**Hand-over after visit: plant-hire fleet, lowbed semi-trailer**

The customer hires out excavators, bulldozers and wheeled loaders and has too few trailers to deliver them. He wants a lowbed semi-trailer that machines drive onto under their own power. With his dealers we expect 200 a year.

**Loads**
- 40 t at 80 km/h; 50 t on haul roads at up to 25 km/h.
- Machines stand on about 6 m of deck and can be driven right to its front. Tracks are 600 mm wide, 2.7 m over their outside.

**Size**
- At least 8 m of flat deck, no higher than 1.3 m.
- At most 15 m long and 3.5 m wide over everything, 4.0 m high on the road.
- Empty mass up to 13.5 t.
- No slope on the way up steeper than 25 degrees.

**Use**
- One driver does everything, with no more than 450 N at the hand for loading gear.
- Trailers are dropped laden with 40 t, then picked up by another tractor; the driver must be able to raise the front to meet it.
- It must stay braked with the air lines off.
- Outdoors all year: mud, road salt, pressure washing.

**Must fit**
- Tractors: fifth wheel at 1,240 mm for a 50 mm kingpin (ISO 337). The tractor's tail sweeps a 2,200 mm radius round the kingpin, up to 1,100 mm high.
- Two air lines (ISO 1728), 24 V lighting (ISO 1185), ABS (ISO 7638). The tractors have no hydraulic supply.
- The fleet's 22.5 inch wheels: ten M22 studs on a 335 mm circle.

**Cost:** build cost under 30,000 euros.

**Our works:** machining, painting, sheet and plate cutting, folding, rolling, sawing and welding. Regular suppliers do castings, forgings, heat treatment, plating, springs, rubber, plastics, hydraulics, electrics and running gear.

# The design

## What 50 t does to axles and beams

I size the frame for 60 t, a fifth above the brief, on the front 6 m of deck. The kingpin and the middle axle are 10.26 m apart, and the load's centre is 4.03 m ahead of that axle. The axles therefore take 61 percent of the payload, plus about 8.6 t of the trailer's own mass.

| Payload | Load per axle, three axles | Tyres bear |
|---|---|---|
| 40 t, 80 km/h | (24.3 + 8.6) / 3 = 11.0 t | 12 t |
| 50 t, 25 km/h | (30.4 + 8.6) / 3 = 13.0 t | 15 t |

Two axles would carry about 16 t each at road speed, so there are three, with twelve tyres.

A machine further back loads them more: at mid-deck, 40 t would put about 13 t on each. So a white arrow on each side beam, the load mark, has its upright edge 3,690 mm behind the deck's front. The centre of any machine over 27 t must stand there or further forward. At the mark the axles take 1 - 3.34 / 10.26 = 67 percent of the payload: (27.0 + 8.6) / 3 = 11.9 t each with 40 t, and (33.7 + 8.6) / 3 = 14.1 t with 50 t. Up to 27 t they could bear the whole machine, as 3 x 12 - 8.6 = 27.4 t. "Over 27 t" is to be stencilled beside the arrow; the model has only the arrow.

## Where the machine stands

| Layout | Result |
|---|---|
| Low well between neck and wheels | 8 m of well + 3.6 m of wheels + 3.6 m of neck = 15.2 m: too long |
| Detachable neck, loading from the front | needs hydraulic power, which the tractors lack |
| Flat deck over the wheels, fixed neck, rear ramps | 13.54 m long, 9.19 m of flat deck |

The third wins. The deck is 3.0 m wide, which leaves 150 mm beside each track for steering error. The 1.3 m height limit lets the fleet's wheels run beneath it. Tyres reach 1,012 mm and the deck lies at 1,150 mm. Over the wheels it rests on shallow troughs, which a tyre reaches only after rising 108 mm; I estimate 95 mm on a one-sided bump.

The neck rises 2,250 mm behind the kingpin. Its nearest corners are 2,307 mm from the pin, and still about 2,270 mm at 1,100 mm high, where the flange curves forward. The tractor's tail clears them.

## Main beams that step over the axles

Two welded I-beams stand 1,200 mm apart, with 180 x 20 flanges and 10 mm webs. They are 517 mm deep, but 447 mm over the axles to leave room for suspension. A rolled section would have to be cut open at that step and again at the neck, so I cut the webs to shape instead.

The 60 t alone give a peak moment of 1,018 kNm, or 509 kNm a beam. With a 12 mm doubler under the bottom flange, I = 645 x 10⁶ mm⁴ and the top edge lies 293 mm from the neutral axis: 509 x 10⁶ x 293 / (645 x 10⁶) = 231 MPa, static, with the frame's own weight and the deck's help both left out. S235 would have no margin; S355 works at two thirds of yield. The trailer comes to 11.9 t in S355, so dearer high-strength plate would buy nothing that the brief asks for.

The bottom flange steps down in rolled bends of 1,400 and 600 mm radius. Its splices are double-V welds through the full thickness. Cross members every 437 mm, and 542 mm at the tail, carry the 8 mm deck plate.

## Ramps one person can swing

The 4.0 m height limit caps the ramp's length, because it travels upright; 25 degrees sets the shortest. I go near the long end: the tip stands 3,733 mm high and the ramp lies at 18.5 degrees. The short tail above it slopes at 22.

Each ramp is 740 mm wide, for the 600 mm tracks, and weighs 247 kg. Lowered, its weight moment is about 3.3 kNm.

| Way to lift it | Result |
|---|---|
| By hand alone | 3.3 kNm / 2.7 m = 1,200 N at the tip |
| Hydraulic rams | no supply on the tractors |
| Coil springs on guide rods | about 200 N at the tip, before friction |

Each ramp has two rods, each with two nested springs of about 29 N/mm together. They shorten by 391 mm on the way down, to 11.4 kN a rod at a lever of 120 mm: 2 x 11.4 x 0.12 = 2.7 kNm. The ramp still outweighs them, so it stays down. At 549 mm the springs are well short of their solid length of 396 mm. Raised, they are nearly relaxed, and the ramp leans 8 degrees forward against the rear panel, held by a chain.

A foot at mid-length halves the loaded span. Its sole hangs 5 mm above the ground, so the tip lands first. With 25 t spread over the 1.49 m from hinge to foot, the ramp's underside sees 45.6 kNm / 283,000 mm³ = 161 MPa. The 40 mm hinge pin carries 25 t in two shear planes: 245 kN / (2 x 1,247 mm²) = 98 MPa. Bending governs, though: between the middles of lug and bush it comes to 122.5 kN x 32 mm / 6,213 mm³ = 631 MPa, against a yield of about 750 MPa if the steel is quenched and tempered. That is well over two thirds, so a thicker pin, with its bushes and lugs, must be worked out before release.

## Sharing load between three axles

Air suspension would level the axles well, but at this price I choose leaf packs with equalizers between them. A rising axle tilts its equalizer and presses the next spring down. The leaf ends slide, so torque arms locate the axles. An axle rises 39 mm to its rubber buffers.

## Standing without a tractor

Dropped with 40 t, the legs carry 40 x 4.03 / 7.62 = 21.2 t, plus about 4.4 t of trailer. I buy two-speed screw legs that lift 28 t and hold 80 t a pair. When the supply line empties, the relay emergency valve applies the brakes with air from the tanks. For parking, the driver vents the spring brake chambers at the park valve, and their springs hold the brakes on without air.

## Pieces and processes

At 200 a year press dies and castings do not pay. Almost everything is cut from stock plate, so shape costs little, but small holes in thick plate must be drilled, and bends need room.

| Pieces | Material | Process |
|---|---|---|
| Webs, flanges, lugs, hangers, ribs | S355, 5 to 20 mm | laser-cut; some bent or rolled |
| Cross members, outriggers, wheel troughs | S355, 5 and 8 mm | laser-cut, folded |
| Ramps | S355, mostly 3 to 8 mm | cut, folded, welded; bush seats bored after welding |
| Toolbox, mud guards, lamp guards, load marks | S235, 3 mm | cut, folded where needed |
| Side rails, posts | S235 box tube | sawn |
| Hinge pins | 42CrMo4 | turned, ground, zinc plated |
| Equalizers | C45, 90 mm | flame-cut, bored, noses hardened |
| Wear bars, equalizer sleeves | C45 | turned, induction hardened |
| Ramp springs | spring steel | coiled |

Bought: axles, wheels, leaf packs, torque arms, legs, kingpin, air and brake parts, lamps, bronze bushes, lashing rings, rope winches, chains and fasteners.

## Order of assembly

1. Weld the main beams, join them with cross members, and add outriggers and side beams.
2. Add neck parts, hangers and rear panel; then deck, neck cover, toolbox and guards. Blast and paint, the load marks in white.
3. Bolt on kingpin, legs, spare-wheel winch and air tanks.
4. Fit equalizers, then axles with their springs clamped on, shimming each fork before its bolt is tightened. Fit wheels and lamps.
5. Pin the finished ramps on upright, while their springs are nearly slack.

## Check against the brief

| Target | Verdict |
|---|---|
| 40 t at 80 km/h | met on axle load with the machine at the front: 11.0 of 12 t an axle; fatigue life of the beams' welds to be worked out |
| 50 t at 25 km/h | met on axle load with the machine at the front, 13.0 of 15 t; frame strength to be tested |
| Flat deck 8 m, at most 1.3 m high | met: 9.19 m, 1.15 m |
| 15 m long, 3.5 m wide, 4.0 m high | met: 13.54 m, 3.105 m over the chain hooks' lock pins, 3.73 m |
| Empty mass 13.5 t | met: 11.9 t |
| Slope 25 degrees | met: 22 at the tail |
| Machines drive on under their own power | missed for heavy machines, as the tail props are still to be designed, and for wheeled ones with over 36 t on an axle |
| 450 N at the hand | to be tested; estimate 385 N to pull a ramp off its stop |
| Raise the front with 40 t | 25.6 of the legs' rated 28 t if they share it evenly, but a machine 150 mm off centre may take one past its 14 t: to be worked out, and stronger legs bought if so; force at the crank to be tested |
| Braked without air | spring chambers; holding on a slope to be tested |
| Tractor and wheel interfaces | met in their sizes; the fifth wheel's load, 19 t with 40 t aboard, is to be agreed with the customer |
| Mud and salt | drain holes and 90 µm of paint; to be tested |
| 30,000 euros | not costed; our hours and the suppliers' prices must be added up before release |

Weak spots, all still open:
- A 40 t machine left at mid-deck puts about 13 t on each axle, too much at road speed. A 50 t machine there puts on 15.6 t, too much even at 25 km/h. Heavy machines must stand at the front. The load marks show the driver how far back their centres may be, but nothing holds him to it. An axle-load gauge that he can read as he parks the machine must be added.
- With 50 t aboard the legs hold the trailer but cannot lift it, and the fifth wheel carries about 23 t. The customer must say whether his tractors take that, and whether he drops trailers so laden; if he does, they need stronger legs.
- 25 t on one line at mid-span would bring a ramp to about 320 MPa, near yield. At two thirds of yield, like the main beams, it bears 237 MPa x 283,000 mm³ x 4 / 1,490 mm = 180 kN, or 18 t, so I limit wheeled machines to 36 t on any axle as they climb, which is still to be stencilled on the side beams at the tail. The customer must name his heaviest loader axle, and if it exceeds that on the slope, the ramps must be sized for it. A heavier ramp will need stronger springs.
- The ramps do not prop the tail. Load with the tractor coupled, and block the tail for heavy machines. Two fold-down props with screw feet must replace loose blocks under the rear panel, so that the driver can wind them free after the laden springs have settled; their load and the force at the hand are to be worked out, and they add to the empty mass.
- The ends of the axles' U-bolts hang 190 mm above the road, and lower as the laden tyres flatten. The customer must say what his haul roads call for; if that is too low, the suspension must be redrawn higher.

The model that follows has neither the props nor ramps for a heavier axle; these and the other open points hold up its release.

design.py (build123d, millimetres) builds the pieces and their assembly, and ends with product, the parts list, where each made piece names the folder of its shop programs. Part 1 of 4:

FILE: design.py
"""Three-axle lowbed semi-trailer with spring-assisted ramps.

It is laid out with x forward from the rear axle and y to the left, and then stood with its nose toward +y.
"""
import math
from itertools import pairwise

from build123d import *

# Plate thicknesses, and the inside radii of their bends
SHEET, THIN, PLATE, WEB, CHEEK, LUG, FLANGE = 3, 5, 8, 10, 12, 15, 20
SHEET_R, THIN_R, PLATE_R, WEB_R, FLANGE_R = 4, 10, 20, 25, 60

# Deck and tail
HALF, DECK_Z, DECK_FRONT = 1500, 1150, 8340
UNDER = DECK_Z - PLATE  # deck plate thickness
REAR, TAIL_X, TAIL_ANGLE = -1180, -850, 22
DECK_SHEET, DECK_SHEETS = 1500, 6
DECK_START = DECK_FRONT - DECK_SHEETS * DECK_SHEET
BAR, TRACK_Y, BAR_OFFSET, TAIL_BARS = (25, 650, 12), 1040, 430, (-1080, -920)

# Running gear
AXLE_PITCH, TYRE_R, TYRE_W = 1310, 506, 276
AXLES = [i * AXLE_PITCH for i in range(3)]
GAPS = [(a + b) / 2 for a, b in pairwise(AXLES)]
TWIN_Y, OFFSET, DISC = 1074, 160, 12
STUDS, STUD_R, STUD_D, SPIGOT_D = 10, 167.5, 22, 281  # ISO 4107 wheel face: 10 x M22x1.5 on 335, bore 281
TUBE, TUBE_R, SPINDLE_D, BRAKE_Y = 150, 25, 110, 760  # axle beam
CHAMBER, CAM_X = (250, 250, 135), -150  # brake chamber and camshaft

# Main beams
BEAM_Y, BEAM_W, BEAM_Z, AXLE_BEAM_Z, STEP = 600, 180, 625, 695, (3520, 3820)
STEP_R = (1400, 600)  # the tension flange is rolled to long radii at its step
WEB_JOINTS, TOP_JOINT, BOTTOM_JOINTS = (4300, 7500), 3000, (4600, 8600)
VEE_ANGLE, VEE_ROOT, SNIPE = 60, 4, 12  # bevels of the bottom flanges' splices; corners cut away to clear a fillet weld
DOUBLER, DOUBLER_W, DOUBLER_TIP, DOUBLER_TAPER = (3900, 9100), 150, 40, 300
KNEE_FLANGE_L, NECK_FLOOR_L = 900, 350
WEB_IN, WEB_OUT, WEB_TOP = BEAM_Y - WEB / 2, BEAM_Y + WEB / 2, UNDER - FLANGE

# Side beams
SIDE_Y, SIDE_Z, SIDE_W, RECESS = 1416, 880, 100, 80
SIDE_EDGE, SIDE_KNEE = SIDE_Z + PLATE, -790
ARCH_HALF, ARCH_ANGLE, ARCH_R = 455, 43, 628
SIDE_JOINT, BAY = AXLES[-1] + AXLE_PITCH / 2, 875
STIFFENERS = [x + 95 for x in GAPS] + [3930 + BAY * i for i in range(5)]
LASHINGS = [x - 40 for x in GAPS] + [3610 + BAY * i for i in range(6)]
WINCHES, MARKERS, TAIL_MARKER = (-700, 1900, 3400, 4890, 6420, 7950), (580, 3660, 6020), -960
DRUM_Z, RATCHET_X, RATCHET_W = -62, 76, 12
PAWL_AT, PAWL_PIN, PAWL_LIFT = (62, -30), 10, 20
RINGS, RING_Z, NECK_RING = [4290 + BAY * i for i in range(5)], 1050, (10120, 1580)
RING, RING_D, CLIP_W = (95, 105), 22, 44
RING_RIB_W, RING_RIB_TOE, RING_RIB_TAPER = 70, 15, 100
MARKER, MARKER_DROP = (130, 55), 55
HEAD_Z, HEAD_FOOT, NOSE_W = 1305, 775, 80
NOSE = [(0, HEAD_FOOT + PLATE), (180, HEAD_FOOT + PLATE, 165), (180, DECK_Z - PLATE, 165), (0, DECK_Z - PLATE)]
GUARD_Y, GUARD_W, GUARD_Z = 1090, 740, 470
LOAD_MARK_X = 4650  # the centre of a machine over 27 t stands no further back, or the axles are overloaded

# Cross members
STATIONS = [-760] + [AXLE_PITCH * (i / 3 - 1 / 6) for i in range(20)]
OVER_WHEELS = [x for x in STATIONS if min(abs(x - a) for a in AXLES) < TYRE_R]
OUTRIGGERS = [x for x in STATIONS if x not in OVER_WHEELS]
DIAPHRAGMS = [STATIONS[i] for i in (0, 3, 6, 9, 13, 17, 20)]
CROSS_LIP, CROSS_H, DEEP = 60, 250, UNDER - AXLE_BEAM_Z - FLANGE - 5
BEARER_W, BEARER_H, CREASE_FLANGE_W, DRAIN_HOLE = 120, 80, 100, 12
BEARER_OFF, OUTRIGGER_END = AXLE_PITCH / 6 + (BEARER_W - PLATE) / 2, SIDE_Y - PLATE / 2
LINE_Y, LINE_Z, LINE_HOLE, LOOM_Y, LOOM_Z, LOOM_HOLE, WEB_HOLE = 450, 1060, 70, 740, 1050, 30, 50
NECK_LOOM_X, TAIL_LOOM = DECK_FRONT + 250, (REAR + 200, 790)

# Gooseneck
NECK_TOP, NECK_Z, NECK_FRONT, NECK_CHAMFER = 1870, 1255, 11900, 225
NECK_HALF, NECK_NARROW, NECK_TAPER = 800, 700, (9200, 9600)
KNEE_X, KNEE_R, RAIL_Z, RAIL_START = 9300, 320, 1365, 9650
KNEE_RIBS = ((DECK_FRONT + 15, 1620), (8630, NECK_TOP - 14), (9050, NECK_TOP - 14))
NECK_STIFFENERS = (10480, 10710, 11450, 11700)
KNEE_GUSSETS = (105, 130, 160)  # degrees round the knee
KINGPIN_X, COUPLER_START, BEARER_X = 11570, 10900, 200  # ISO 1726 swing clearance of 2300 behind the kingpin
KING_FLANGE, KING_SCREWS, KING_R = 200, 8, 75
COUPLINGS, SOCKETS, SOCKET_SCREW, COUPLING_Z = (120, 280), (-120, -280), 42, 1560
HAND_HOLE, HAND_DROP = (720, 110), 150

# Rear panel
PANEL_Z, PANEL_TOP, PANEL_FACE = 480, 1015, REAR - WEB
NICHE, NICHE_Z, NICHE_DEPTH = (900, 255), 748, 40
GROMMET_GRIP = 0.5  # a rubber grommet or plug is so much larger than its hole
LAMP_D, LAMP_Z, LAMPS = 80, 715, [215 * (i - 1.5) for i in range(4)]
TAIL_LAMP, GRILLE, GRILLE_Y, GRILLE_Z, SLOTS = (480, 90), (570, 150, 30), 1050, 560, 13
LAMP_SCREW = TAIL_LAMP[0] / 2 + 20
CORNER_D, CORNER_Y, CORNER_Z = 50, 1455, 665
POST_W, POST_TOP = 140, 945
SHELF_W, SHELF_Z = 130, 791  # backs the hinge lugs and spring arms

# Flanged bushes of ramp hinges and equalizers
BUSH_BORE, BUSH_D, BUSH_L, BUSH_FLANGE, BUSH_RIM, BUSH_GRIP, JOURNAL_D = 40, 50, 40, 65, 5, 0.06, 39.85

# Ramps: x runs from hinge to tip, z from the tread to the underside
RAMP_Y, RAMP_W, RAMP_HALF, LEAN, DROP, HINGE_Z = 1070, 740, 80, 8, 18.5, 880
TREAD_T, RIB_T = 4, THIN
TREAD, RIB_EDGE, RIB_W = TREAD_T - RAMP_HALF, RAMP_HALF - PLATE, 60
RIB_Y, RIB_FLANGE_Y, BAY_W = (RAMP_W - RIB_T) / 2, (RAMP_W - RIB_W) / 2, RAMP_W / 2 - 1.5 * RIB_T
TIP_D, TIP_WALL, SLEEVE_D, SLEEVE_WALL, SLEEVE_L, SLEEVE_PLAY = 48.3, 4, 80, 16, RAMP_W + 2, 1
RAMP_CROSSES, RAMP_BRIDGES, PATCH = (1500, 1820, 2150), (80, 420, 760, 1180), (2150, 2490)
TIP_CROSS = 2680
RAMP_BARS = [300 + 380 * i for i in range(7)]
FOOT_ROOT, FOOT_TOE, SOLE_GAP = (1305, 1570), (1428, 1545), 5
HEEL_GUSSET = [(1145, RAMP_HALF), (1400, RAMP_HALF), (1400, 290)]
PIN_D, PIN_PLAY, SIDE_PLAY, END_PLAY, WELD_PLAY, COLLAR_D, COLLAR_W = BUSH_BORE, 0.5, 1, 2, 0.2, 70, 25
LUG_Y, COLLAR = SLEEVE_L / 2 + BUSH_RIM + END_PLAY + FLANGE / 2, (COLLAR_D, PIN_D + PIN_PLAY, COLLAR_W, COLLAR_W / 2, 8)
HINGE_PIN_L, CROSS_PIN_Y = 2 * (LUG_Y + FLANGE / 2 + COLLAR_W), LUG_Y + FLANGE / 2 + COLLAR_W / 2

# Ramp springs: nearly relaxed with the ramp up, so that they do not hold it against its stop
PIVOT, PIVOT_D, ROD_D, ROD_L, ROD_SEAT = (-195, 122), 25, 36, 1070, 100
ROD_PIN, ROD_PIN_AT = (8, 1.5, 50), ROD_L / 2 - 20
SPRING_D, FITTED, FREE = 120, 940, 942
OUTER_COIL = (SPRING_D, 15, 24)  # outside diameter, wire, turns
INNER_COIL = (86, 11, 34)  # nested in it
STOP_AT, STOP_HALF, STOP_PIN_D, STOP_PIN_L, ROD_Y = ROD_SEAT + FITTED + FLANGE / 2, 154, 20, 34, RIB_Y / 2
FORK_Y, SPACER = 25, (33.7, 4)
ARM_Y = FORK_Y + WEB / 2 + SIDE_PLAY + LUG / 2
GUIDE, DRAIN_Y, DRAIN_D = (57, 3, 510), 243, 6  # tube that keeps the springs straight
PIVOT_GRIP = 2 * ARM_Y + LUG
PIVOT_PIN = (PIVOT_D, PIVOT_GRIP - 8, 24, PIVOT_GRIP + 35, 36, 12)  # diameter, shank, thread, length, flats, head
RUN_OUT = 1.6  # pitches between a pin's thread and its shoulder

# Chains
CHAIN_Y, ANCHOR, HOOK, HOOK_TILT = 1523.5, (-545, 850), (1290, -41), 30
CHAIN_WIRE, LINK_W, LINKS, CHAIN_SAG, END_LINK, CHAIN_SWING = 10, 34, 22, 100, 75, 145
CHAIN_PIN = (PIVOT_D, 17, 16, 56, 36, 10)
REACH, PRONG_W = CHAIN_Y - RAMP_Y - RAMP_W / 2, 14
LOCK_PIN_X, LOCK_PIN_D, LOCK_PIN_HOLE, LOCK_PIN_PULL = 25, 6, 6.2, 50

# Underslung suspension
LEAVES, LEAF_T, LEAF_W, CAMBER, LEAF_BEARING = (570, 570, 470, 425, 380, 335, 290, 240, 190, 140), 16, 90, 55, 510
PACK_TOP = TYRE_R - TUBE / 2 - FLANGE
PACK_FOOT, LEAF_END = PACK_TOP - len(LEAVES) * LEAF_T, PACK_TOP + CAMBER
U_D, U_X, U_Y, U_DROP, U_THREAD = 24, 87, 58, 316, 70
U_TOP, U_R = (TUBE + U_D) / 2, TUBE_R + U_D / 2
SEAT_HOLES = [(0, 0, 26)] + [(i * U_X, j * U_Y, U_D + 1) for i in (-1, 1) for j in (-1, 1)]
EYE_L, ROCKER_Z, ROCKER_ARM = 101, 560, AXLE_PITCH / 2 - LEAF_BEARING
SHIM, SHIM_D = 1.5, 56  # the welded cheeks stand so much wider than what goes between them
HANGER_GAP, HANGER_MID = EYE_L + SHIM, BEAM_Y - SHIM / 2
HANGER_Y, ROCKER_GRIP = (HANGER_GAP + CHEEK) / 2, HANGER_GAP + 2 * CHEEK
BOLT_HOLE, VENT_D, BUMP_STOP, BUFFER, BUFFER_STUD = 25, 15, (100, 80, 35), (75, 40), (12, 25)
END_HANGERS = (AXLES[0] - LEAF_BEARING, AXLES[-1] + LEAF_BEARING)
KEEPER, KEEPER_Z, TIE_D, TIE_WALL, TIE_Z, END_TIE_Z, WEAR_D = (42.4, 8), 375, 76.1, 5, 385, 605, 60
WEAR_Z, NOSE_R = LEAF_END + WEAR_D / 2, 40
CLAMP_END, EAR_X, EAR_Z, TORQUE_Z = 200, 250, 245, 295
ARM_RUN = Vector(AXLE_PITCH / 2 - EAR_X, 0, TORQUE_Z - EAR_Z)
TIE_L = 2 * HANGER_MID - ROCKER_GRIP

# Landing gear
LEG_X, LEG_TUBE, LEG_FOOT, LEG_TOP = 8930, 120, 400, 1160
LEG_UP, LEG_DOWN = 300, 150  # travel from level ground
LEG_LEAD, HIGH_GEAR = 9, 0.8  # mm a turn of the cross shaft, and its turns to one of the crank
LEG_SEAT, LEG_STIFFENERS = BEAM_Y + BEAM_W / 2 + 10, (-1020, -135, 135)  # the brackets stand clear of the flanges
LEG_FACE = LEG_SEAT + LUG
LEG_Y = LEG_FACE + WEB + LEG_TUBE / 2
LEG_BOLTS = [(x, z) for x in (-95, 95) for z in range(520, 1061, 180)]
BRACE_Z, BRACE_L = 450, 2 * LEG_SEAT
SHAFT_Z, SHAFT_D, SHAFT_L, CROSS_SHAFT_PIN = 1080, 25, 150, 490
INPUT_Z, INPUT_Y, GEARBOX_W, GEAR_SHIFT = SHAFT_Z - 100, LEG_TUBE / 2 + 5, 70, 25
CROSS_TUBE, CROSS_SHAFT_L, LEG_PIN = (38, 6), 2 * (CROSS_SHAFT_PIN + 40), (10, 2, 40)
CRANK_R, CRANK_ARM, CRANK_GRIP, CRANK_HUB = 450, 110, 190, (36, SHAFT_D + WELD_PLAY, 70, 20, LEG_PIN[0])

# Toolbox and side guards
BOX_X, BOX_Y, BOX_Z, DOOR_END, BOX_LIP = (3350, 5230), 1485, (435, 712), 4880, 40
BOX_BACK, BOX_MID, DOOR_X = BEAM_Y + BEAM_W / 2 + 20, sum(BOX_X) / 2, (BOX_X[0] + DOOR_END) / 2
DOOR_Z, LOCK_Z, KNUCKLE, DOOR_HINGE_X, DOOR_SWING = 405, 575, 10, 550, 90
STAY_D, STAY_Z, STAY_BACK, STAY_INSET, STAY_END = 4, 650, 60, 25, (10, 16, 36)
TONGUE_DEPTH = 2 * SHEET + 1  # from the face of the door
RAIL_D, RAIL_END, RAILS_Z, RAIL_H = 40, 8140, (415, 715), (70, 100)
GUARD_POSTS, GUARD_END = (3700, 5290, 6580, 8120), (7900, 8200)

# Air and spare wheel
TANK_D, TANK_L, TANK_Z, TANK_FOOT, TANK_OFF, TANK_BOLT = 280, 760, 825, 250, 190, 60
TANKS_X = (DIAPHRAGMS[3] + THIN / 2 + TANK_OFF, DIAPHRAGMS[4] - THIN / 2 - TANK_OFF)
PARK_X, PARK_Z, PARK_SCREW, PARK_PULL = (STATIONS[10] + STATIONS[11]) / 2, 800, 55, 10
SPARE_X, SPARE_Z, SPARE_SCREW = (STATIONS[14] + STATIONS[15]) / 2, BEAM_Z + FLANGE, 100
SPARE_DROP, SPARE_DRUM, SPARE_ROPE = SPARE_Z - OFFSET - TYRE_W / 2 - 2, (60, 40), 6
WIND_R = (SPARE_DRUM[0] + SPARE_ROPE) / 2
SPINDLE_X, SPINDLE_Z, SPINDLE_PIN, WINCH_SHAFT, WINCH_HEXAGON = SPARE_X + WIND_R, 770, 85, (65, 1440), (32, 35)
COUPLING_TUBE, SHAFT_PIN = (33.7, 4), (6, 1.2, 36)

UP, DOWN = (Align.CENTER, Align.CENTER, Align.MIN), (Align.CENTER, Align.CENTER, Align.MAX)
CUT, KEEP = Mode.SUBTRACT, Mode.INTERSECT


def sin(angle):
    return math.sin(math.radians(angle))


def cos(angle):
    return math.cos(math.radians(angle))


def tan(angle):
    return math.tan(math.radians(angle))


def tail(x, below):
    """The point at x on the tail's slope, so far below the deck."""
    return x, DECK_Z - below / cos(TAIL_ANGLE) - (TAIL_X - x) * tan(TAIL_ANGLE)


def crease(below, radius):
    """The corner between tail and deck, so far below the deck."""
    return TAIL_X + below * tan(TAIL_ANGLE / 2), DECK_Z - below, radius


def side_tail(x, below=0):
    """The point at x on the sloping lower edge of a side beam."""
    return x, SIDE_EDGE - below / cos(TAIL_ANGLE) - (SIDE_KNEE - x) * tan(TAIL_ANGLE)


def arch(x):
    return [(x - ARCH_HALF, SIDE_EDGE, PLATE_R), (x, SIDE_EDGE + ARCH_HALF * tan(ARCH_ANGLE), ARCH_R), (x + ARCH_HALF, SIDE_EDGE, PLATE_R)]


def ground(x=None, z=None, above=0):
    """The point of a lowered ramp, at its x or z, that lies so far above the ground."""
    high = HINGE_Z - above
    return (x, (high - x * sin(DROP)) / cos(DROP)) if z is None else ((high - z * cos(DROP)) / sin(DROP), z)


# Sizes and outlines that follow from those above
HINGE_X = PANEL_FACE - RAMP_HALF / cos(LEAN) - (PANEL_TOP - HINGE_Z) * tan(LEAN)
TIP = ground(z=TIP_D / 2 - RAMP_HALF, above=TIP_D / 2)
TREAD_X = (-25, TIP[0] - 15)
KING_HOLES = [(KING_R * cos(a), KING_R * sin(a)) for a in range(0, 360, 360 // KING_SCREWS)]
BEAM_STEP = [(STEP[0], AXLE_BEAM_Z + FLANGE, STEP_R[0] + FLANGE), (STEP[1], BEAM_Z + FLANGE, STEP_R[1])]
KNEE = [(KNEE_X, BEAM_Z + FLANGE, FLANGE_R), (KNEE_X, NECK_Z + FLANGE, KNEE_R), (NECK_FRONT, NECK_Z + FLANGE)]
NECK_BACK = [(DECK_FRONT + WEB, NECK_TOP - WEB - NECK_CHAMFER, WEB_R), (DECK_FRONT + WEB + NECK_CHAMFER, NECK_TOP - WEB, WEB_R),
             (NECK_FRONT, NECK_TOP - WEB)]
RIB_BACK = [(-RIB_EDGE, RIB_EDGE, 8 * PLATE), (*ground(z=RIB_EDGE, above=PLATE), PLATE_R), ground(TIP[0] - 30, above=PLATE)]
FOOT = [(FOOT_ROOT[0], RAMP_HALF), *[(*ground(x, above=SOLE_GAP + PLATE + THIN), THIN_R) for x in FOOT_TOE], (FOOT_ROOT[1], RAMP_HALF)]
OUTRIGGER_RUN = Vector(OUTRIGGER_END - WEB_OUT, DEEP - CROSS_H)
OUTRIGGER_SLOPE = OUTRIGGER_RUN.get_angle(Vector(1, 0))
RAMP = Pos(HINGE_X, 0, HINGE_Z) * Rot(0, LEAN - 90, 0)
ROD = Pos((RAMP * Pos(PIVOT[0], 0, PIVOT[1])).position) * Rot(0, LEAN, 0)
HOOK_AT = (RAMP * Pos(HOOK[0], 0, HOOK[1])).position


# ---- Shapes that many pieces share

def outline(points):
    """A face through these corners; a third number rounds its corner."""
    with BuildSketch() as sketch:
        Polygon(*[p[:2] for p in points], align=None)
        for x, y, radius in (p for p in points if len(p) == 3):
            fillet(sketch.vertices().sort_by_distance((x, y, 0))[0], radius)
    return sketch.sketch


def oblong(w, h, x=0, y=0):
    return [(x - w / 2, y - h / 2), (x + w / 2, y - h / 2), (x + w / 2, y + h / 2), (x - w / 2, y + h / 2)]


def rounded(points, radius):
    return [(*p, radius) for p in points]


def plate(points, t, plane=Plane.XZ, holes=(), windows=()):
    """A flat plate about its middle plane, with round holes (x, y, d) and windows."""
    with BuildPart() as part:
        with BuildSketch(plane):
            add(outline(points))
            for x, y, d in holes:
                with Locations((x, y)):
                    Circle(d / 2, mode=CUT)
            for window in windows:
                add(outline(window), mode=CUT)
        extrude(amount=t / 2, both=True)
    return part.part


def strip(points, t, width):
    """A bent strip, wide along y; one face follows the corners in x and z, and the metal lies t to their left."""
    with BuildPart() as part:
        with BuildLine(Plane.XZ) as path:
            FilletPolyline(*[p[:2] for p in points], radius=[p[2] for p in points[1:-1]])
        with BuildSketch(Plane(path.line @ 0, (0, 1, 0), path.line % 0)):
            with Locations((0, t / 2)):
                Rectangle(width, abs(t))
        sweep()
    return part.part


def pressed(points, holes=(), t=THIN, radius=THIN_R, channel=0):
    """A cross plate with this outline in y and z, and a lip folded over at z = 0; a channel has a second lip at that depth."""
    foot = [(CROSS_LIP, t - channel), (t / 2, t - channel, radius)] if channel else [(t / 2, -DEEP)]
    with BuildPart() as part:
        add(strip([*foot, (t / 2, -t, radius), (CROSS_LIP, -t)], t, 2 * HALF))
        add(plate(points, 4 * CROSS_LIP, Plane.YZ, holes), mode=KEEP)
    return part.part


def lug(radius, foot, t, hole):
    """A plate with a round nose about its pin hole, and flanks that run to the two corners of its foot."""
    flanks = [math.degrees(math.atan2(z, x) + way * math.acos(radius / math.hypot(x, z))) for (x, z), way in zip(foot, (-1, 1))]
    with BuildPart() as part:
        with BuildSketch(Plane.XZ):
            Circle(radius)
            add(outline([*foot, *[(radius * cos(a), radius * sin(a)) for a in flanks[::-1]]]))
            Circle(hole / 2, mode=CUT)
        extrude(amount=t / 2, both=True)
    return part.part

def tube(d, wall, length, cross_holes=(), hole=0):
    """Round tube along y, or bar if it has no wall; cross holes run along x."""
    with BuildPart() as part:
        with BuildSketch(Plane.XZ):
            Circle(d / 2)
            if wall:
                Circle(d / 2 - wall, mode=CUT)
        extrude(amount=length / 2, both=True)
        for y in cross_holes:
            with Locations(Plane.YZ * Pos(y, 0)):
                Hole(hole / 2)
    return part.part


def box_tube(w, h, length, plane):
    with BuildPart() as part:
        with BuildSketch(plane):
            RectangleRounded(w, h, 2 * SHEET)
            RectangleRounded(w - 2 * SHEET, h - 2 * SHEET, SHEET, mode=CUT)
        extrude(amount=length)
    return part.part


def turned(points):
    """A round piece about z, from its half section."""
    with BuildPart() as part:
        with BuildSketch(Plane.XZ):
            add(outline(points))
        revolve(axis=Axis.Z)
    return part.part


def collar(d, bore, length, pin_z, pin_d):
    """A turned ring with a cross hole for a spring pin."""
    with BuildPart() as part:
        Cylinder(d / 2, length, align=UP)
        chamfer(part.edges().sort_by(Axis.Z)[-1], 2)
        Hole(bore / 2)
        with Locations(Plane.YZ * Pos(0, pin_z)):
            Hole(pin_d / 2)
    return part.part


def pivot_bolt(d, shank, thread, length, flats, head):
    """A pin with a hexagon head above z = 0, a plain shank and a threaded end."""
    with BuildPart() as part:
        add(turned([(0, 0), (d / 2, 0), (d / 2, -shank), (thread / 2, -shank), (thread / 2, 2 - length), (thread / 2 - 2, -length), (0, -length)]))
        with BuildSketch():
            RegularPolygon(flats / 2, 6, major_radius=False)
        extrude(amount=head)
    return part.part

def bolt(d, length, flats, head, flange=0):
    with BuildPart() as part:
        with BuildSketch():
            RegularPolygon(flats / 2, 6, major_radius=False)
        extrude(amount=head)
        Cylinder(d / 2, length, align=DOWN)
        if flange:
            Cylinder(flange / 2, head / 5, align=UP)
    return part.part


def grommet(d, t):
    """A barbed rubber bush for a hole of d in a plate of t; its lip stands on z = 0."""
    r, grip = d / 2, (d + GROMMET_GRIP) / 2
    return turned([(r - 5, 3), (r + 4, 3), (r + 4, 0), (grip, 0), (grip, -t), (r + 1.5, -t), (r - 1, -t - 4), (r - 5, -t - 4)])


def bush():
    """A flanged bush; its flange stands on z = 0, and takes the thrust."""
    bore, seat, end = BUSH_BORE / 2, (BUSH_D + BUSH_GRIP) / 2, BUSH_RIM - BUSH_L
    return turned([(bore, end), (seat, end), (seat, 0), (BUSH_FLANGE / 2, 0), (BUSH_FLANGE / 2, BUSH_RIM), (bore, BUSH_RIM)])


def sleeve(d):
    """A hardened sleeve that a suspension bolt clamps between two cheeks."""
    return turned([(BOLT_HOLE / 2, 0), (d / 2 - 1, 0), (d / 2, 1), (d / 2, EYE_L), (BOLT_HOLE / 2, EYE_L)])


def round_plug(d, wall):
    r = (d + GROMMET_GRIP) / 2 - wall
    return turned([(0, -12), (r, -12), (r, 0), (d / 2, 0), (d / 2, 3), (0, 3)])


def rail_plug(h):
    with BuildPart() as part:
        with BuildSketch(Plane.YZ):
            RectangleRounded(RAIL_D, h, 2 * SHEET)
        extrude(amount=3)
        with BuildSketch(Plane.YZ):
            RectangleRounded(RAIL_D - 2 * SHEET + GROMMET_GRIP, h - 2 * SHEET + GROMMET_GRIP, SHEET)
        extrude(amount=-12)
    return part.part


def nut(d, flats, height, collar=0):
    with BuildPart() as part:
        with BuildSketch():
            RegularPolygon(flats / 2, 6, major_radius=False)
        extrude(amount=height)
        if collar:
            with Locations((0, 0, height)):
                Cone(0.47 * flats, 0.4 * flats, collar, align=UP)
        Hole(d / 2)
    return part.part


def collar_nut(d, flats, height, collar_d, collar_h):
    with BuildPart() as part:
        add(nut(d, flats, height))
        Cylinder(collar_d / 2, collar_h, align=UP)
        Hole(d / 2)
    return part.part


def round_lamp(d):
    """A lamp in its grommet, which fills a hole of d; the lens looks along z."""
    r = (d + GROMMET_GRIP) / 2
    return turned([(0, -25), (r, -25), (r, 0), (d / 2 + 6, 0), (d / 2 + 6, 5, 3), (d / 2 - 2, 5), (d / 2 - 6, 12, 8), (0, 12)])


# ---- Main beams and cross members

def make_rear_web():
    return plate([(REAR, AXLE_BEAM_Z + FLANGE), *BEAM_STEP, (WEB_JOINTS[0], BEAM_Z + FLANGE), (WEB_JOINTS[0], WEB_TOP),
                  crease(PLATE + FLANGE, FLANGE_R), tail(REAR, PLATE + FLANGE)], WEB, holes=[(*TAIL_LOOM, WEB_HOLE), (PARK_X, PARK_Z, WEB_HOLE)])


def make_middle_web():
    high = WEB_TOP - BEAM_Z - FLANGE
    return plate(oblong(WEB_JOINTS[1] - WEB_JOINTS[0], high), WEB, holes=[(SPINDLE_X - sum(WEB_JOINTS) / 2, SPINDLE_Z - WEB_TOP + high / 2, WEB_HOLE)])


def make_neck_web():
    return plate([(WEB_JOINTS[1], BEAM_Z + FLANGE), *KNEE, *NECK_BACK[::-1], (DECK_FRONT + WEB, WEB_TOP), (WEB_JOINTS[1], WEB_TOP)], WEB,
                 holes=[(LEG_X, SHAFT_Z, WEB_HOLE), (NECK_LOOM_X, LOOM_Z, WEB_HOLE)])


def make_rear_top_flange():
    return strip([tail(REAR + FLANGE * sin(TAIL_ANGLE), PLATE + FLANGE), crease(PLATE + FLANGE, FLANGE_R), (TOP_JOINT, WEB_TOP)], FLANGE, BEAM_W)


def make_front_top_flange():
    return plate(oblong(DECK_FRONT + WEB - TOP_JOINT, BEAM_W), FLANGE, Plane.XY)


def rear_flange_blank():
    return strip([(REAR, AXLE_BEAM_Z + FLANGE), *BEAM_STEP, (BOTTOM_JOINTS[0], BEAM_Z + FLANGE)], -FLANGE, BEAM_W)


def middle_flange_blank():
    return plate(oblong(BOTTOM_JOINTS[1] - BOTTOM_JOINTS[0], FLANGE, sum(BOTTOM_JOINTS) / 2, BEAM_Z + FLANGE / 2), BEAM_W)


def neck_flange_blank():
    return strip([(BOTTOM_JOINTS[1], BEAM_Z + FLANGE), *KNEE], -FLANGE, BEAM_W)


def spliced(blank):
    """Bevelled from both faces at its splices, for a double-V butt weld right through."""
    run = FLANGE / tan(VEE_ANGLE)
    with BuildPart() as part:
        add(blank)
        with Locations(*[(x, 0, BEAM_Z + FLANGE / 2) for x in BOTTOM_JOINTS]), Locations(Rot(), Rot(180, 0, 0)):
            add(plate([(0, VEE_ROOT / 2), (run, VEE_ROOT / 2 + FLANGE), (-run, VEE_ROOT / 2 + FLANGE)], 2 * BEAM_W), mode=CUT)
    return part.part


def make_rear_bottom_flange():
    return spliced(rear_flange_blank())


def make_middle_bottom_flange():
    return spliced(middle_flange_blank())


def make_neck_flange():
    return spliced(neck_flange_blank())


def make_beam_doubler():
    """Runs on past the root of the neck; its tapered ends take up the load gradually."""
    end = (DOUBLER[1] - DOUBLER[0]) / 2
    edge = [(-end, DOUBLER_TIP / 2), (DOUBLER_TAPER - end, DOUBLER_W / 2), (end - DOUBLER_TAPER, DOUBLER_W / 2), (end, DOUBLER_TIP / 2)]
    return plate([(x, -y) for x, y in edge] + edge[::-1], CHEEK, Plane.XY)


def make_knee_flange():
    """Carries the top flange on into the neck, on either side of the web."""
    return plate(oblong(KNEE_FLANGE_L, (BEAM_W - WEB) / 2), FLANGE, Plane.XY)


def make_neck_floor():
    """Carries the deck on into the neck, between the webs."""
    return plate(oblong(NECK_FLOOR_L, 2 * WEB_IN), PLATE, Plane.XY)


def cross_member(depth, holes=()):
    clear = BEAM_Y - BEAM_W / 2 - 5
    half = [(WEB_IN, -depth - 1), (WEB_IN, -FLANGE - SNIPE), (WEB_IN - SNIPE, -FLANGE), (clear, -FLANGE), (clear, 1)]
    hose_holes = [(s * LINE_Y, LINE_Z - UNDER, LINE_HOLE) for s in (-1, 1)]
    return pressed(half + [(-y, z) for y, z in half[::-1]], [*hose_holes, *holes], channel=depth)


def make_cross_member():
    return cross_member(CROSS_H)


def make_diaphragm():
    return cross_member(DEEP, [(s * TANK_FOOT, TANK_Z + z - UNDER, 14) for s in (-1, 1) for z in (-TANK_BOLT, TANK_BOLT)])


def outrigger(root):
    """root: its depth at the main beam."""
    clear, notch = BEAM_Y + BEAM_W / 2 + 5, PLATE + PLATE_R + 5
    points = [(WEB_OUT, -root), (OUTRIGGER_END, -CROSS_H), (OUTRIGGER_END, 1), (clear, 1), (clear, -notch), (WEB_OUT, -notch)]
    return pressed(points, [(LOOM_Y, LOOM_Z - UNDER, LOOM_HOLE)], PLATE, PLATE_R)


def make_outrigger():
    return outrigger(CROSS_H)


def make_deep_outrigger():
    return outrigger(DEEP)


def make_wheel_bearer():
    """A shallow trough over the tyres, closed by the deck; it clears a tyre that rises 108."""
    half, span, radius = BEARER_W / 2, OUTRIGGER_END - WEB_OUT, PLATE_R + PLATE
    clear = (BEAM_W - WEB) / 2 + 5
    with BuildPart() as part:
        with Locations((0, span / 2, 0)):
            add(strip([(-half, 0), (-half, -BEARER_H, radius), (half, -BEARER_H, radius), (half, 0)], PLATE, span))
            Hole(DRAIN_HOLE / 2, 2 * BEARER_H)
        add(plate([(0, 0), (0, -FLANGE - SNIPE), (SNIPE, -FLANGE), (clear, -FLANGE), (clear, 0)], 2 * BEARER_W, Plane.YZ), mode=CUT)
    return part.part


def make_diaphragm_flange():
    """With the outrigger flanges it stiffens the rearmost cross beam, on which a tracked machine rocks over."""
    with BuildPart() as part:
        Box(CREASE_FLANGE_W, 2 * WEB_IN, LUG, align=UP)
    return part.part


def make_outrigger_flange():
    half, skew = OUTRIGGER_RUN.length / 2, LUG / 2 * tan(OUTRIGGER_SLOPE)
    return plate([(-half - skew, -LUG / 2), (half - skew, -LUG / 2), (half + skew, LUG / 2), (skew - half, LUG / 2)], CREASE_FLANGE_W, Plane.YZ)


def make_hose_grommet():
    return grommet(LINE_HOLE, THIN)


def make_loom_grommet():
    return grommet(LOOM_HOLE, PLATE)


def make_web_grommet():
    return grommet(WEB_HOLE, WEB)


# ---- Side beams and deck

def make_rear_side_web():
    return plate([side_tail(REAR), (SIDE_KNEE, SIDE_EDGE, PLATE_R + PLATE), *[p for x in AXLES for p in arch(x)], (SIDE_JOINT, SIDE_EDGE),
                  (SIDE_JOINT, UNDER), crease(PLATE, PLATE_R), tail(REAR, PLATE)], PLATE)


def make_front_side_web():
    return plate(oblong(DECK_FRONT - SIDE_JOINT, UNDER - SIDE_EDGE), PLATE)


def make_tail_strip():
    return strip([side_tail(REAR), (SIDE_KNEE, SIDE_EDGE, PLATE_R + PLATE), (-AXLE_PITCH / 2, SIDE_EDGE)], -PLATE, SIDE_W)


def make_arch_strip():
    return strip([(-AXLE_PITCH / 2, SIDE_EDGE), *arch(0), (AXLE_PITCH / 2, SIDE_EDGE)], -PLATE, SIDE_W)


def make_front_strip():
    return plate(oblong(DECK_FRONT - SIDE_JOINT, SIDE_W), PLATE, Plane.XY)


def make_side_stiffener():
    return plate([(0, 0), (45, 0), (RECESS - 10, UNDER - SIDE_EDGE), (0, UNDER - SIDE_EDGE)], PLATE, Plane.YZ)


def make_lashing_plate():
    """Takes the ropes of light loads; a machine is chained to the lashing rings."""
    with BuildPart() as part:
        with BuildSketch(Plane.YZ):
            Rectangle(RECESS, UNDER - SIDE_EDGE, align=Align.MIN)
            with Locations((RECESS / 2, 145)):
                SlotOverall(130, 44, rotation=90, mode=CUT)
            with Locations((RECESS / 2, 38)):
                Circle(13, mode=CUT)
        extrude(amount=LUG / 2, both=True)
    return part.part


def make_load_mark():
    """An arrow that points forward; its upright edge is the limit for the centre of a heavy machine."""
    return plate([(0, -60), (90, 0), (0, 60)], SHEET)


def make_tail_plate():
    return strip([tail(REAR + PLATE * sin(TAIL_ANGLE), PLATE), crease(PLATE, PLATE_R), (DECK_START, UNDER)], PLATE, 2 * HALF)


def make_deck_plate():
    return plate(oblong(DECK_SHEET, 2 * HALF), PLATE, Plane.XY)


def make_grip_bar():
    with BuildPart() as part:
        Box(*BAR, align=UP)
    return part.part


def make_ramp_bar():
    with BuildPart() as part:
        Box(20, RAMP_W - 40, BAR[2], align=UP)
    return part.part


def make_headboard():
    edge = BEAM_Y + BEAM_W / 2
    return plate([(WEB_OUT, HEAD_FOOT), (HALF, HEAD_FOOT), (HALF, HEAD_Z, 20), (NECK_HALF, HEAD_Z), (NECK_HALF, UNDER), (edge, UNDER),
                  (edge, WEB_TOP), (WEB_OUT, WEB_TOP)], WEB, Plane.YZ, holes=[(LOOM_Y, LOOM_Z, WEB_HOLE)])


def make_corner_nose():
    return strip(NOSE, -PLATE, NOSE_W)


def make_nose_cheek():
    return plate(NOSE, PLATE)


def make_corner_gusset():
    return plate([(REAR, 560), (REAR + 50, 590), (REAR + 85, 670), (REAR + 135, 700), side_tail(REAR + 135, PLATE), side_tail(REAR, PLATE)],
                 PLATE, holes=[(REAR + 58, 705, 36)])


def mud_guard(shoulder):
    """A sheet with both edges folded toward the tyre, and a tongue that laps the outrigger."""
    with BuildPart() as part:
        add(Rot(90, 0, 0) * strip([(55, -GUARD_W / 2), (0, -GUARD_W / 2, SHEET_R + SHEET), (0, GUARD_W / 2, SHEET_R + SHEET), (55, GUARD_W / 2)],
                                  -SHEET, 2 * DECK_Z))
        half = [(GUARD_W, GUARD_Z), (GUARD_W, shoulder), (GUARD_W / 2 - 90, shoulder), (GUARD_W / 2 - 90, 940)]
        add(plate(half + [(-y, z) for y, z in half[::-1]], 200, Plane.YZ), mode=KEEP)
    return part.part


def make_rear_mud_guard():
    return mud_guard(765)


def make_front_mud_guard():
    return mud_guard(870)


def make_marker_bracket():
    with BuildPart() as part:
        add(Rot(-90, 0, 0) * strip([(-85, -50), (-85, 0, SHEET_R + SHEET), (85, 0, SHEET_R + SHEET), (85, -50)], -SHEET, 2 * MARKER_DROP))
        add(plate(rounded(oblong(*MARKER), 10), 20), mode=CUT)
    return part.part


def make_marker_lamp():
    """It fills its window with a grommet, whose flange stands on z = 0."""
    with BuildPart() as part:
        with BuildSketch():
            RectangleRounded(MARKER[0] + GROMMET_GRIP, MARKER[1] + GROMMET_GRIP, 10)
        extrude(amount=-25)
        with BuildSketch():
            RectangleRounded(MARKER[0] + 12, MARKER[1] + 12, 14)
        extrude(amount=10)
        fillet(part.edges().group_by(Axis.Z)[-1], 4)
    return part.part


def make_lashing_winch():
    y, z = PAWL_AT
    with BuildPart() as part:
        Box(140, 80, 8, align=DOWN)
        for x, ear in ((-65, [(40, 0)]), (65, [(40, z - 15), (y + 13, z - 15, 12), (y + 13, 0)])):
            with Locations((x, 0, 0)):
                add(plate([(-40, 0), (-40, -100, 35), (40, -100, 35), *ear], 10, Plane.YZ, holes=[(0, DRUM_Z, 44.5)]))
        with Locations(Plane.YZ.offset(RATCHET_X + RATCHET_W + 0.3) * Pos(y, z)):
            Cylinder(PAWL_PIN / 2, RATCHET_W + 8, align=DOWN)
            Cylinder(8, 3, align=UP)
    return part.part


def make_winch_drum():
    """Drum, ratchet wheel and the socket for a bar, about x."""
    with BuildPart() as part:
        add(Rot(0, 90, 0) * turned([(0, -78), (26, -78), (26, -70.5), (22, -70.5), (22, 70.5), (28, 70.5), (28, 122), (0, 122)]))
        with BuildSketch(Plane.YZ.offset(RATCHET_X)):
            Polygon(*[(r * cos(a), r * sin(a)) for a in range(0, 360, 30) for r in (36, 45)], align=None)
        extrude(amount=RATCHET_W)
        with Locations((105, 0, 0)):
            Cylinder(10, 60, rotation=(90, 0, 0), mode=CUT)
    return part.part


def make_winch_pawl():
    """Its weight lays it in the ratchet."""
    tip = [(r * cos(59.5) - PAWL_AT[0], DRUM_Z + r * sin(59.5) - PAWL_AT[1]) for r in (47, 36.5)]
    return plate([*tip, (-20, -3), (-11, -11), (11, -11, 10), (11, 11, 10), (-11, 11)], RATCHET_W, Plane.YZ, holes=[(0, 0, PAWL_PIN + 0.3)])


def make_ring_clip():
    """Welded to a web at y = 0, over the ring's upper bar."""
    high = RING_D / 2 + 2
    with BuildPart() as part:
        add(plate([(0, -26), (high + 21, -20, 16), (high + 21, 20, 16), (0, 26)], CLIP_W, Plane.YZ))
        with BuildSketch(Plane.YZ):
            SlotCenterToCenter(2 * high, RING_D + 1)
        extrude(amount=CLIP_W, both=True, mode=CUT)
    return part.part


def ring_rib(high):
    """Backs a lashing ring on the inside of its web, which alone would bulge; it hangs from the plate above, at z = 0."""
    return plate([(0, -high), (0, -SNIPE), (-SNIPE, 0), (-RING_RIB_W, 0), (-RING_RIB_W, RING_RIB_TAPER - high), (-RING_RIB_TOE, -high)],
                 FLANGE, Plane.YZ)


def make_side_ring_rib():
    return ring_rib(UNDER - SIDE_EDGE - PLATE)


def make_neck_ring_rib():
    return ring_rib(NECK_TOP - WEB - RAIL_Z)


def make_lashing_ring():
    wide, high = RING
    path = Plane.XZ * outline([(-wide / 2, 0, 20), (-wide / 2, -high, 45), (wide / 2, -high, 45), (wide / 2, 0, 20)]).wire()
    with BuildPart() as part:
        with BuildSketch(Plane.YZ):
            Circle(RING_D / 2)
        sweep(path=path)
    return part.part


# ---- Gooseneck

def make_neck_cover():
    half = [(DECK_FRONT - 1, NECK_HALF), (NECK_TAPER[0], NECK_HALF), (NECK_TAPER[1], NECK_NARROW), (NECK_FRONT + 1, NECK_NARROW)]
    with BuildPart() as part:
        add(strip([(DECK_FRONT + WEB, UNDER), *NECK_BACK], WEB, 2 * NECK_HALF + 2))
        add(plate(half + [(x, -y) for x, y in half[::-1]], 4 * NECK_TOP, Plane.XY), mode=KEEP)
    return part.part


def knee_rib(length):
    return plate([(0, 0), (length, 0), (length, 80), (0, NECK_HALF - WEB_OUT - 10)], PLATE, Plane.XY)


def make_long_knee_rib():
    return knee_rib(980)


def make_short_knee_rib():
    return knee_rib(700)


def make_knee_gusset():
    return plate([(0, 0), (90, 0), (90, 15), (15, 80), (0, 80)], PLATE, Plane.XY)


def make_neck_rail():
    return plate(oblong(NECK_FRONT - RAIL_START, NECK_NARROW - WEB_OUT), PLATE, Plane.XY)


def make_neck_stiffener():
    return plate(oblong(NECK_NARROW - WEB_OUT - 10, NECK_TOP - WEB - RAIL_Z - PLATE), PLATE, Plane.YZ)


def make_front_plate():
    # Holes for the air couplings and the sockets, and a hand hole to reach their backs
    return plate(oblong(2 * NECK_NARROW, NECK_TOP - NECK_Z + LUG, 0, (NECK_TOP + NECK_Z - LUG) / 2), LUG, Plane.YZ,
                 holes=[(y, COUPLING_Z, 23) for y in COUPLINGS] + [(y, COUPLING_Z, 45) for y in SOCKETS]
                 + [(y + s * SOCKET_SCREW, COUPLING_Z, 8) for y in SOCKETS for s in (-1, 1)],
                 windows=[rounded(oblong(*HAND_HOLE, 0, COUPLING_Z - HAND_DROP), 40)])


def make_coupler_plate():
    return plate(oblong(NECK_FRONT - COUPLER_START, 2 * NECK_NARROW + 30, (NECK_FRONT + COUPLER_START) / 2 - KINGPIN_X), LUG, Plane.XY,
                 holes=[(0, 0, KING_FLANGE + 1)])


def make_neck_bearer():
    high, clear = NECK_TOP - WEB - NECK_Z, BEAM_Y - BEAM_W / 2
    half = [(clear, 0), (clear, FLANGE), (WEB_IN - SNIPE, FLANGE), (WEB_IN, FLANGE + SNIPE), (WEB_IN, high)]
    return plate(half + [(-y, z) for y, z in half[::-1]], WEB, Plane.YZ, windows=[rounded(oblong(720, 160, 0, COUPLING_Z - NECK_Z), 70)])


def make_kingpin_seat():
    return plate(rounded(oblong(2 * BEARER_X - WEB, 320), 20), FLANGE, Plane.XY, holes=[(x, y, 16) for x, y in KING_HOLES])


def make_kingpin():  # ISO 337 50 mm kingpin, bolted type
    with BuildPart() as part:
        add(turned([(0, LUG), (KING_FLANGE / 2, LUG), (KING_FLANGE / 2, 0), (36.5, 0), (36.5, -33.2), (25.4, -33.2, 3), (25.4, -70.2, 3),
                    (35.7, -70.2), (35.7, -84.4, 3), (0, -84.4)]))
        with Locations(Rot(180, 0, 0)), Locations(*KING_HOLES):
            CounterSinkHole(8.75, 16.8, counter_sink_angle=90)
    return part.part

def make_kingpin_screw():
    with BuildPart() as part:
        add(turned([(0, 0), (16.8, 0), (8, -8.8), (8, -35), (0, -35)]))
        with BuildSketch():
            RegularPolygon(5, 6, major_radius=False)
        extrude(amount=-5, mode=CUT)
    return part.part


def make_air_coupling():  # ISO 1728 palm coupling
    with BuildPart() as part:
        add(turned([(0, -30), (11, -30), (11, 0), (17, 0), (17, 45), (0, 45)]))
        with Locations((0, 0, 65)):
            Cylinder(30, 24, rotation=(0, 90, 0))
    return part.part


def make_bulkhead_nut():
    return nut(22, 32, 11)


def make_socket():  # ISO 1185 seven-pole socket
    with BuildPart() as part:
        add(turned([(0, -30), (22, -30), (22, 0), (28, 0), (28, 45), (0, 45)]))
        with BuildSketch():
            SlotCenterToCenter(2 * SOCKET_SCREW, 30)
            with Locations((-SOCKET_SCREW, 0), (SOCKET_SCREW, 0)):
                Circle(4.5, mode=CUT)
        extrude(amount=5)
    return part.part


def make_brake_socket():  # ISO 7638 socket of the anti-lock brakes
    return make_socket()


def make_socket_bolt():
    return bolt(8, 20, 13, 8.1, 18)

# ---- Rear panel

def make_rear_panel():
    return plate(oblong(2 * HALF, PANEL_TOP - PANEL_Z, 0, (PANEL_TOP + PANEL_Z) / 2), WEB, Plane.YZ,
                 holes=[(s * CORNER_Y, CORNER_Z, CORNER_D) for s in (-1, 1)]
                 + [(s * GRILLE_Y + k * LAMP_SCREW, GRILLE_Z, 8) for s in (-1, 1) for k in (-1, 1)],
                 windows=[oblong(*NICHE, 0, NICHE_Z)] + [rounded(oblong(*TAIL_LAMP, s * GRILLE_Y, GRILLE_Z), 10) for s in (-1, 1)])


def make_panel_sill():
    return plate(oblong(80, 2 * HALF), PLATE, Plane.XY)


def make_panel_shelf():
    return plate(oblong(SHELF_W, SIDE_Y - PLATE / 2 - WEB_OUT), CHEEK, Plane.XY)


def make_niche_hood():
    return plate(oblong(30, NICHE[0]), LUG, Plane.XY)


def make_lamp_tray():
    half = NICHE[0] / 2
    with BuildPart() as part:
        add(Rot(90, 0, 0) * strip([(0, -half), (NICHE_DEPTH, -half, SHEET_R), (NICHE_DEPTH, half, SHEET_R), (0, half)], -SHEET, NICHE[1] + 20))
        with Locations(*[Plane.YZ * Pos(y, LAMP_Z - NICHE_Z) for y in LAMPS]):
            Hole(LAMP_D / 2)
    return part.part


def make_lamp_guard():
    wide, high, deep = GRILLE
    with BuildPart() as part:
        add(strip([(0, -high / 2), (-deep, -high / 2, SHEET_R + SHEET), (-deep, high / 2, SHEET_R + SHEET), (0, high / 2)], -SHEET, wide))
        with BuildSketch(Plane.YZ), GridLocations(42, 1, SLOTS, 1):
            Rectangle(28, high - 36)
        extrude(amount=-deep, mode=CUT)
    return part.part


def make_rear_post():
    return plate(oblong(POST_W, POST_TOP - PANEL_Z), WEB, Plane.YZ)


def make_round_lamp():
    return round_lamp(LAMP_D)


def make_corner_reflector():
    return round_lamp(CORNER_D)


def make_tail_lamp():
    """Screwed to the inside of the panel at z = 0; its lens looks along z through the window, behind the guard."""
    wide, high = TAIL_LAMP
    with BuildPart() as part:
        with BuildSketch():
            RectangleRounded(wide - 2, high - 2, 10)
        extrude(amount=WEB + 15)
        fillet(part.edges().group_by(Axis.Z)[-1], 6)
        with BuildSketch():
            RectangleRounded(2 * LAMP_SCREW + 30, high + 20, 14)
            with Locations((-LAMP_SCREW, 0), (LAMP_SCREW, 0)):
                Circle(4.5, mode=CUT)
        extrude(amount=-10)
    return part.part


def make_lamp_bolt():
    return make_socket_bolt()


def make_hinge_lug():
    return lug(65, [(PANEL_FACE - HINGE_X, z - HINGE_Z) for z in (760, PANEL_TOP)], FLANGE, PIN_D + PIN_PLAY)


def make_hinge_collar():
    return collar(*COLLAR)


def make_hinge_pin():
    with BuildPart() as part:
        add(tube(JOURNAL_D, 0, HINGE_PIN_L, [CROSS_PIN_Y], COLLAR[-1]))
        chamfer(part.edges().filter_by(GeomType.CIRCLE), 2)
    return part.part


def make_spring_arm():
    return lug(42, [(PANEL_FACE - ROD.position.X, z - ROD.position.Z) for z in (670, 790)], LUG, PIVOT_D + PIN_PLAY)


def make_chain_lug():
    return lug(30, [(35, SIDE_EDGE - ANCHOR[1]), (-35, SIDE_EDGE - ANCHOR[1])], LUG, 16.5)


# ---- Ramps

def make_ramp_rib():
    with BuildPart() as part:
        with BuildSketch(Plane.XZ):
            add(outline([(-RIB_EDGE, TREAD, 45), *RIB_BACK[:2], ground(TIP[0], above=PLATE), (TIP[0], TREAD)]))
            with Locations((0, SLEEVE_PLAY / 2)):  # the sleeve lies against the loaded side of its hole
                Circle((SLEEVE_D + SLEEVE_PLAY) / 2, mode=CUT)
            with Locations(TIP):
                Circle(TIP_D / 2, mode=CUT)
        extrude(amount=RIB_T / 2, both=True)
    return part.part


def make_rib_flange():
    return strip([(-RIB_EDGE, -30), *RIB_BACK], PLATE, RIB_W)


def make_ramp_tread():
    return plate(oblong(TREAD_X[1] - TREAD_X[0], RAMP_W), TREAD_T, Plane.XY)


def drained(low, high):
    """The outline of a plate across a bay; its corners on the tread are cut away, so that the raised ramp holds no water."""
    half = [(BAY_W / 2 - SNIPE, low), (BAY_W / 2, low + SNIPE), (BAY_W / 2, high)]
    return half + [(-y, z) for y, z in half[::-1]]


def make_ramp_cross():
    return pressed(drained(TREAD - RIB_EDGE, 1), t=SHEET)


def make_ramp_bridge():  # notch for the spring and its rod
    half = [*drained(TREAD, RIB_EDGE)[:3], (100, RIB_EDGE), (50, 10, 30)]
    return plate(half + [(-y, *rest) for y, *rest in half[::-1]], THIN, Plane.YZ)


def make_tip_cross():
    return plate(drained(TREAD, TREAD + 70), SHEET, Plane.YZ)


def make_spring_stop():
    """Swivels on its two pins, so that the spring sits squarely at every angle of the ramp."""
    with BuildPart() as part:
        with BuildSketch():
            Circle(SPRING_D / 2 + 8)
            Rectangle(2 * STOP_PIN_D + 4, 2 * STOP_HALF)
            Circle((ROD_D + PIN_PLAY) / 2, mode=CUT)
            with Locations((0, -STOP_HALF), (0, STOP_HALF)):
                Rectangle(STOP_PIN_D + WELD_PLAY, STOP_PIN_L, mode=CUT)
        extrude(amount=FLANGE / 2, both=True)
    return part.part


def make_stop_pin():
    return tube(STOP_PIN_D, 0, STOP_PIN_L)


def make_stop_lug():
    return lug(27, [(x, RAMP_HALF - PIVOT[1]) for x in (-55, 55)], LUG, STOP_PIN_D + PIN_PLAY)


def make_hinge_sleeve():
    """The seats of its two bushes are bored in line after welding."""
    with BuildPart() as part:
        add(tube(SLEEVE_D, SLEEVE_WALL, SLEEVE_L))
        with Locations(*[Plane((0, s * SLEEVE_L / 2, 0), z_dir=(0, s, 0)) for s in (-1, 1)]):
            Hole(BUSH_D / 2, BUSH_L)
    return part.part


def make_hinge_bush():
    return bush()


def make_tip_tube():
    return tube(TIP_D, TIP_WALL, RAMP_W)


def make_tip_plug():
    return round_plug(TIP_D, TIP_WALL)


def make_patch_plate():
    return plate(oblong(PATCH[1] - PATCH[0], RAMP_W - 30), SHEET, Plane.XY,
                 holes=[(x, y, 10) for x, y in oblong(PATCH[1] - PATCH[0] - 40, RAMP_W - 70)])


def make_foot_web():
    return plate(FOOT, PLATE, windows=[rounded([(1515, 130), (1500, 360), (1470, 360), (1400, 180), (1440, 130)], 8)])


def make_foot_strap():
    return strip(FOOT, THIN, RIB_W)


def foot_gusset(points, holes=()):
    with BuildPart() as part:
        add(plate(points, PLATE, holes=holes))
        with BuildSketch(Plane.XZ):
            add(outline(FOOT))
            offset(amount=THIN)
        extrude(amount=PLATE, both=True, mode=CUT)
    return part.part


def make_toe_gusset():
    return foot_gusset([(1770, RAMP_HALF), (1530, RAMP_HALF), (1530, 290)])


def make_heel_gusset():
    return foot_gusset(HEEL_GUSSET)


def make_eye_gusset():
    return foot_gusset(HEEL_GUSSET, [(1265, 125, 45)])


def make_foot_sole():
    return plate(oblong((FOOT_TOE[1] - FOOT_TOE[0]) / cos(DROP) + 16, RAMP_W), PLATE, Plane.XY)


def hook_blank():
    root, tip, inner, outer = -CHAIN_WIRE / 2, LOCK_PIN_X + 20, REACH - PRONG_W / 2, REACH + PRONG_W / 2
    return plate([(root - 60, 0), (40, 0), (root, 45), (root, inner), (tip, inner, 5), (tip, outer, 5), (root - 35, outer, 20)], FLANGE, Plane.XY)


def make_chain_hook():
    with BuildPart() as part:
        add(hook_blank())
        with Locations((LOCK_PIN_X, REACH, 0)):
            Cylinder(LOCK_PIN_HOLE / 2, PRONG_W + 2, rotation=(90, 0, 0), mode=CUT)
    return part.part


def make_lock_pin():
    """Stands across the hook in front of the link, so that the chain cannot slide off."""
    return turned([(0, -27), (LOCK_PIN_D / 2, -27), (LOCK_PIN_D / 2, 0), (6, 0), (6, 14), (9, 14), (9, 18), (3, 18), (3, 22), (0, 22)])


def make_chain():
    """Long links from the anchor's eye to the hook, and the spare end hanging down."""
    top = Vector(HOOK_AT.X - ANCHOR[0], HOOK_AT.Z - ANCHOR[1])
    along = Vector(-sin(HOOK_TILT), cos(HOOK_TILT))
    start, end = Vector(-cos(40), sin(40)) * END_LINK, top - along * 30
    run = Edge.make_three_point_arc(start, (start + end) / 2 + (end - start).normalized().rotate(Axis.Z, 90) * CHAIN_SAG, end)
    strands = [[run @ (i / LINKS) for i in range(LINKS + 1)] + [top + along * 28], [end + Vector(-sin(14), -cos(14)) * (58 * i) for i in range(6)]]
    with BuildPart() as part:
        with BuildSketch(Plane.XZ):
            with Locations(start / 2):
                SlotCenterToCenter(END_LINK - 20, 50, rotation=-40)
            Circle(25)
            Circle((PIVOT_D + PIN_PLAY) / 2, mode=CUT)
        extrude(amount=8, both=True)
        add([link(a, b, i % 2) for first, strand in enumerate(strands) for i, (a, b) in enumerate(pairwise(strand), first)])
    return part.part
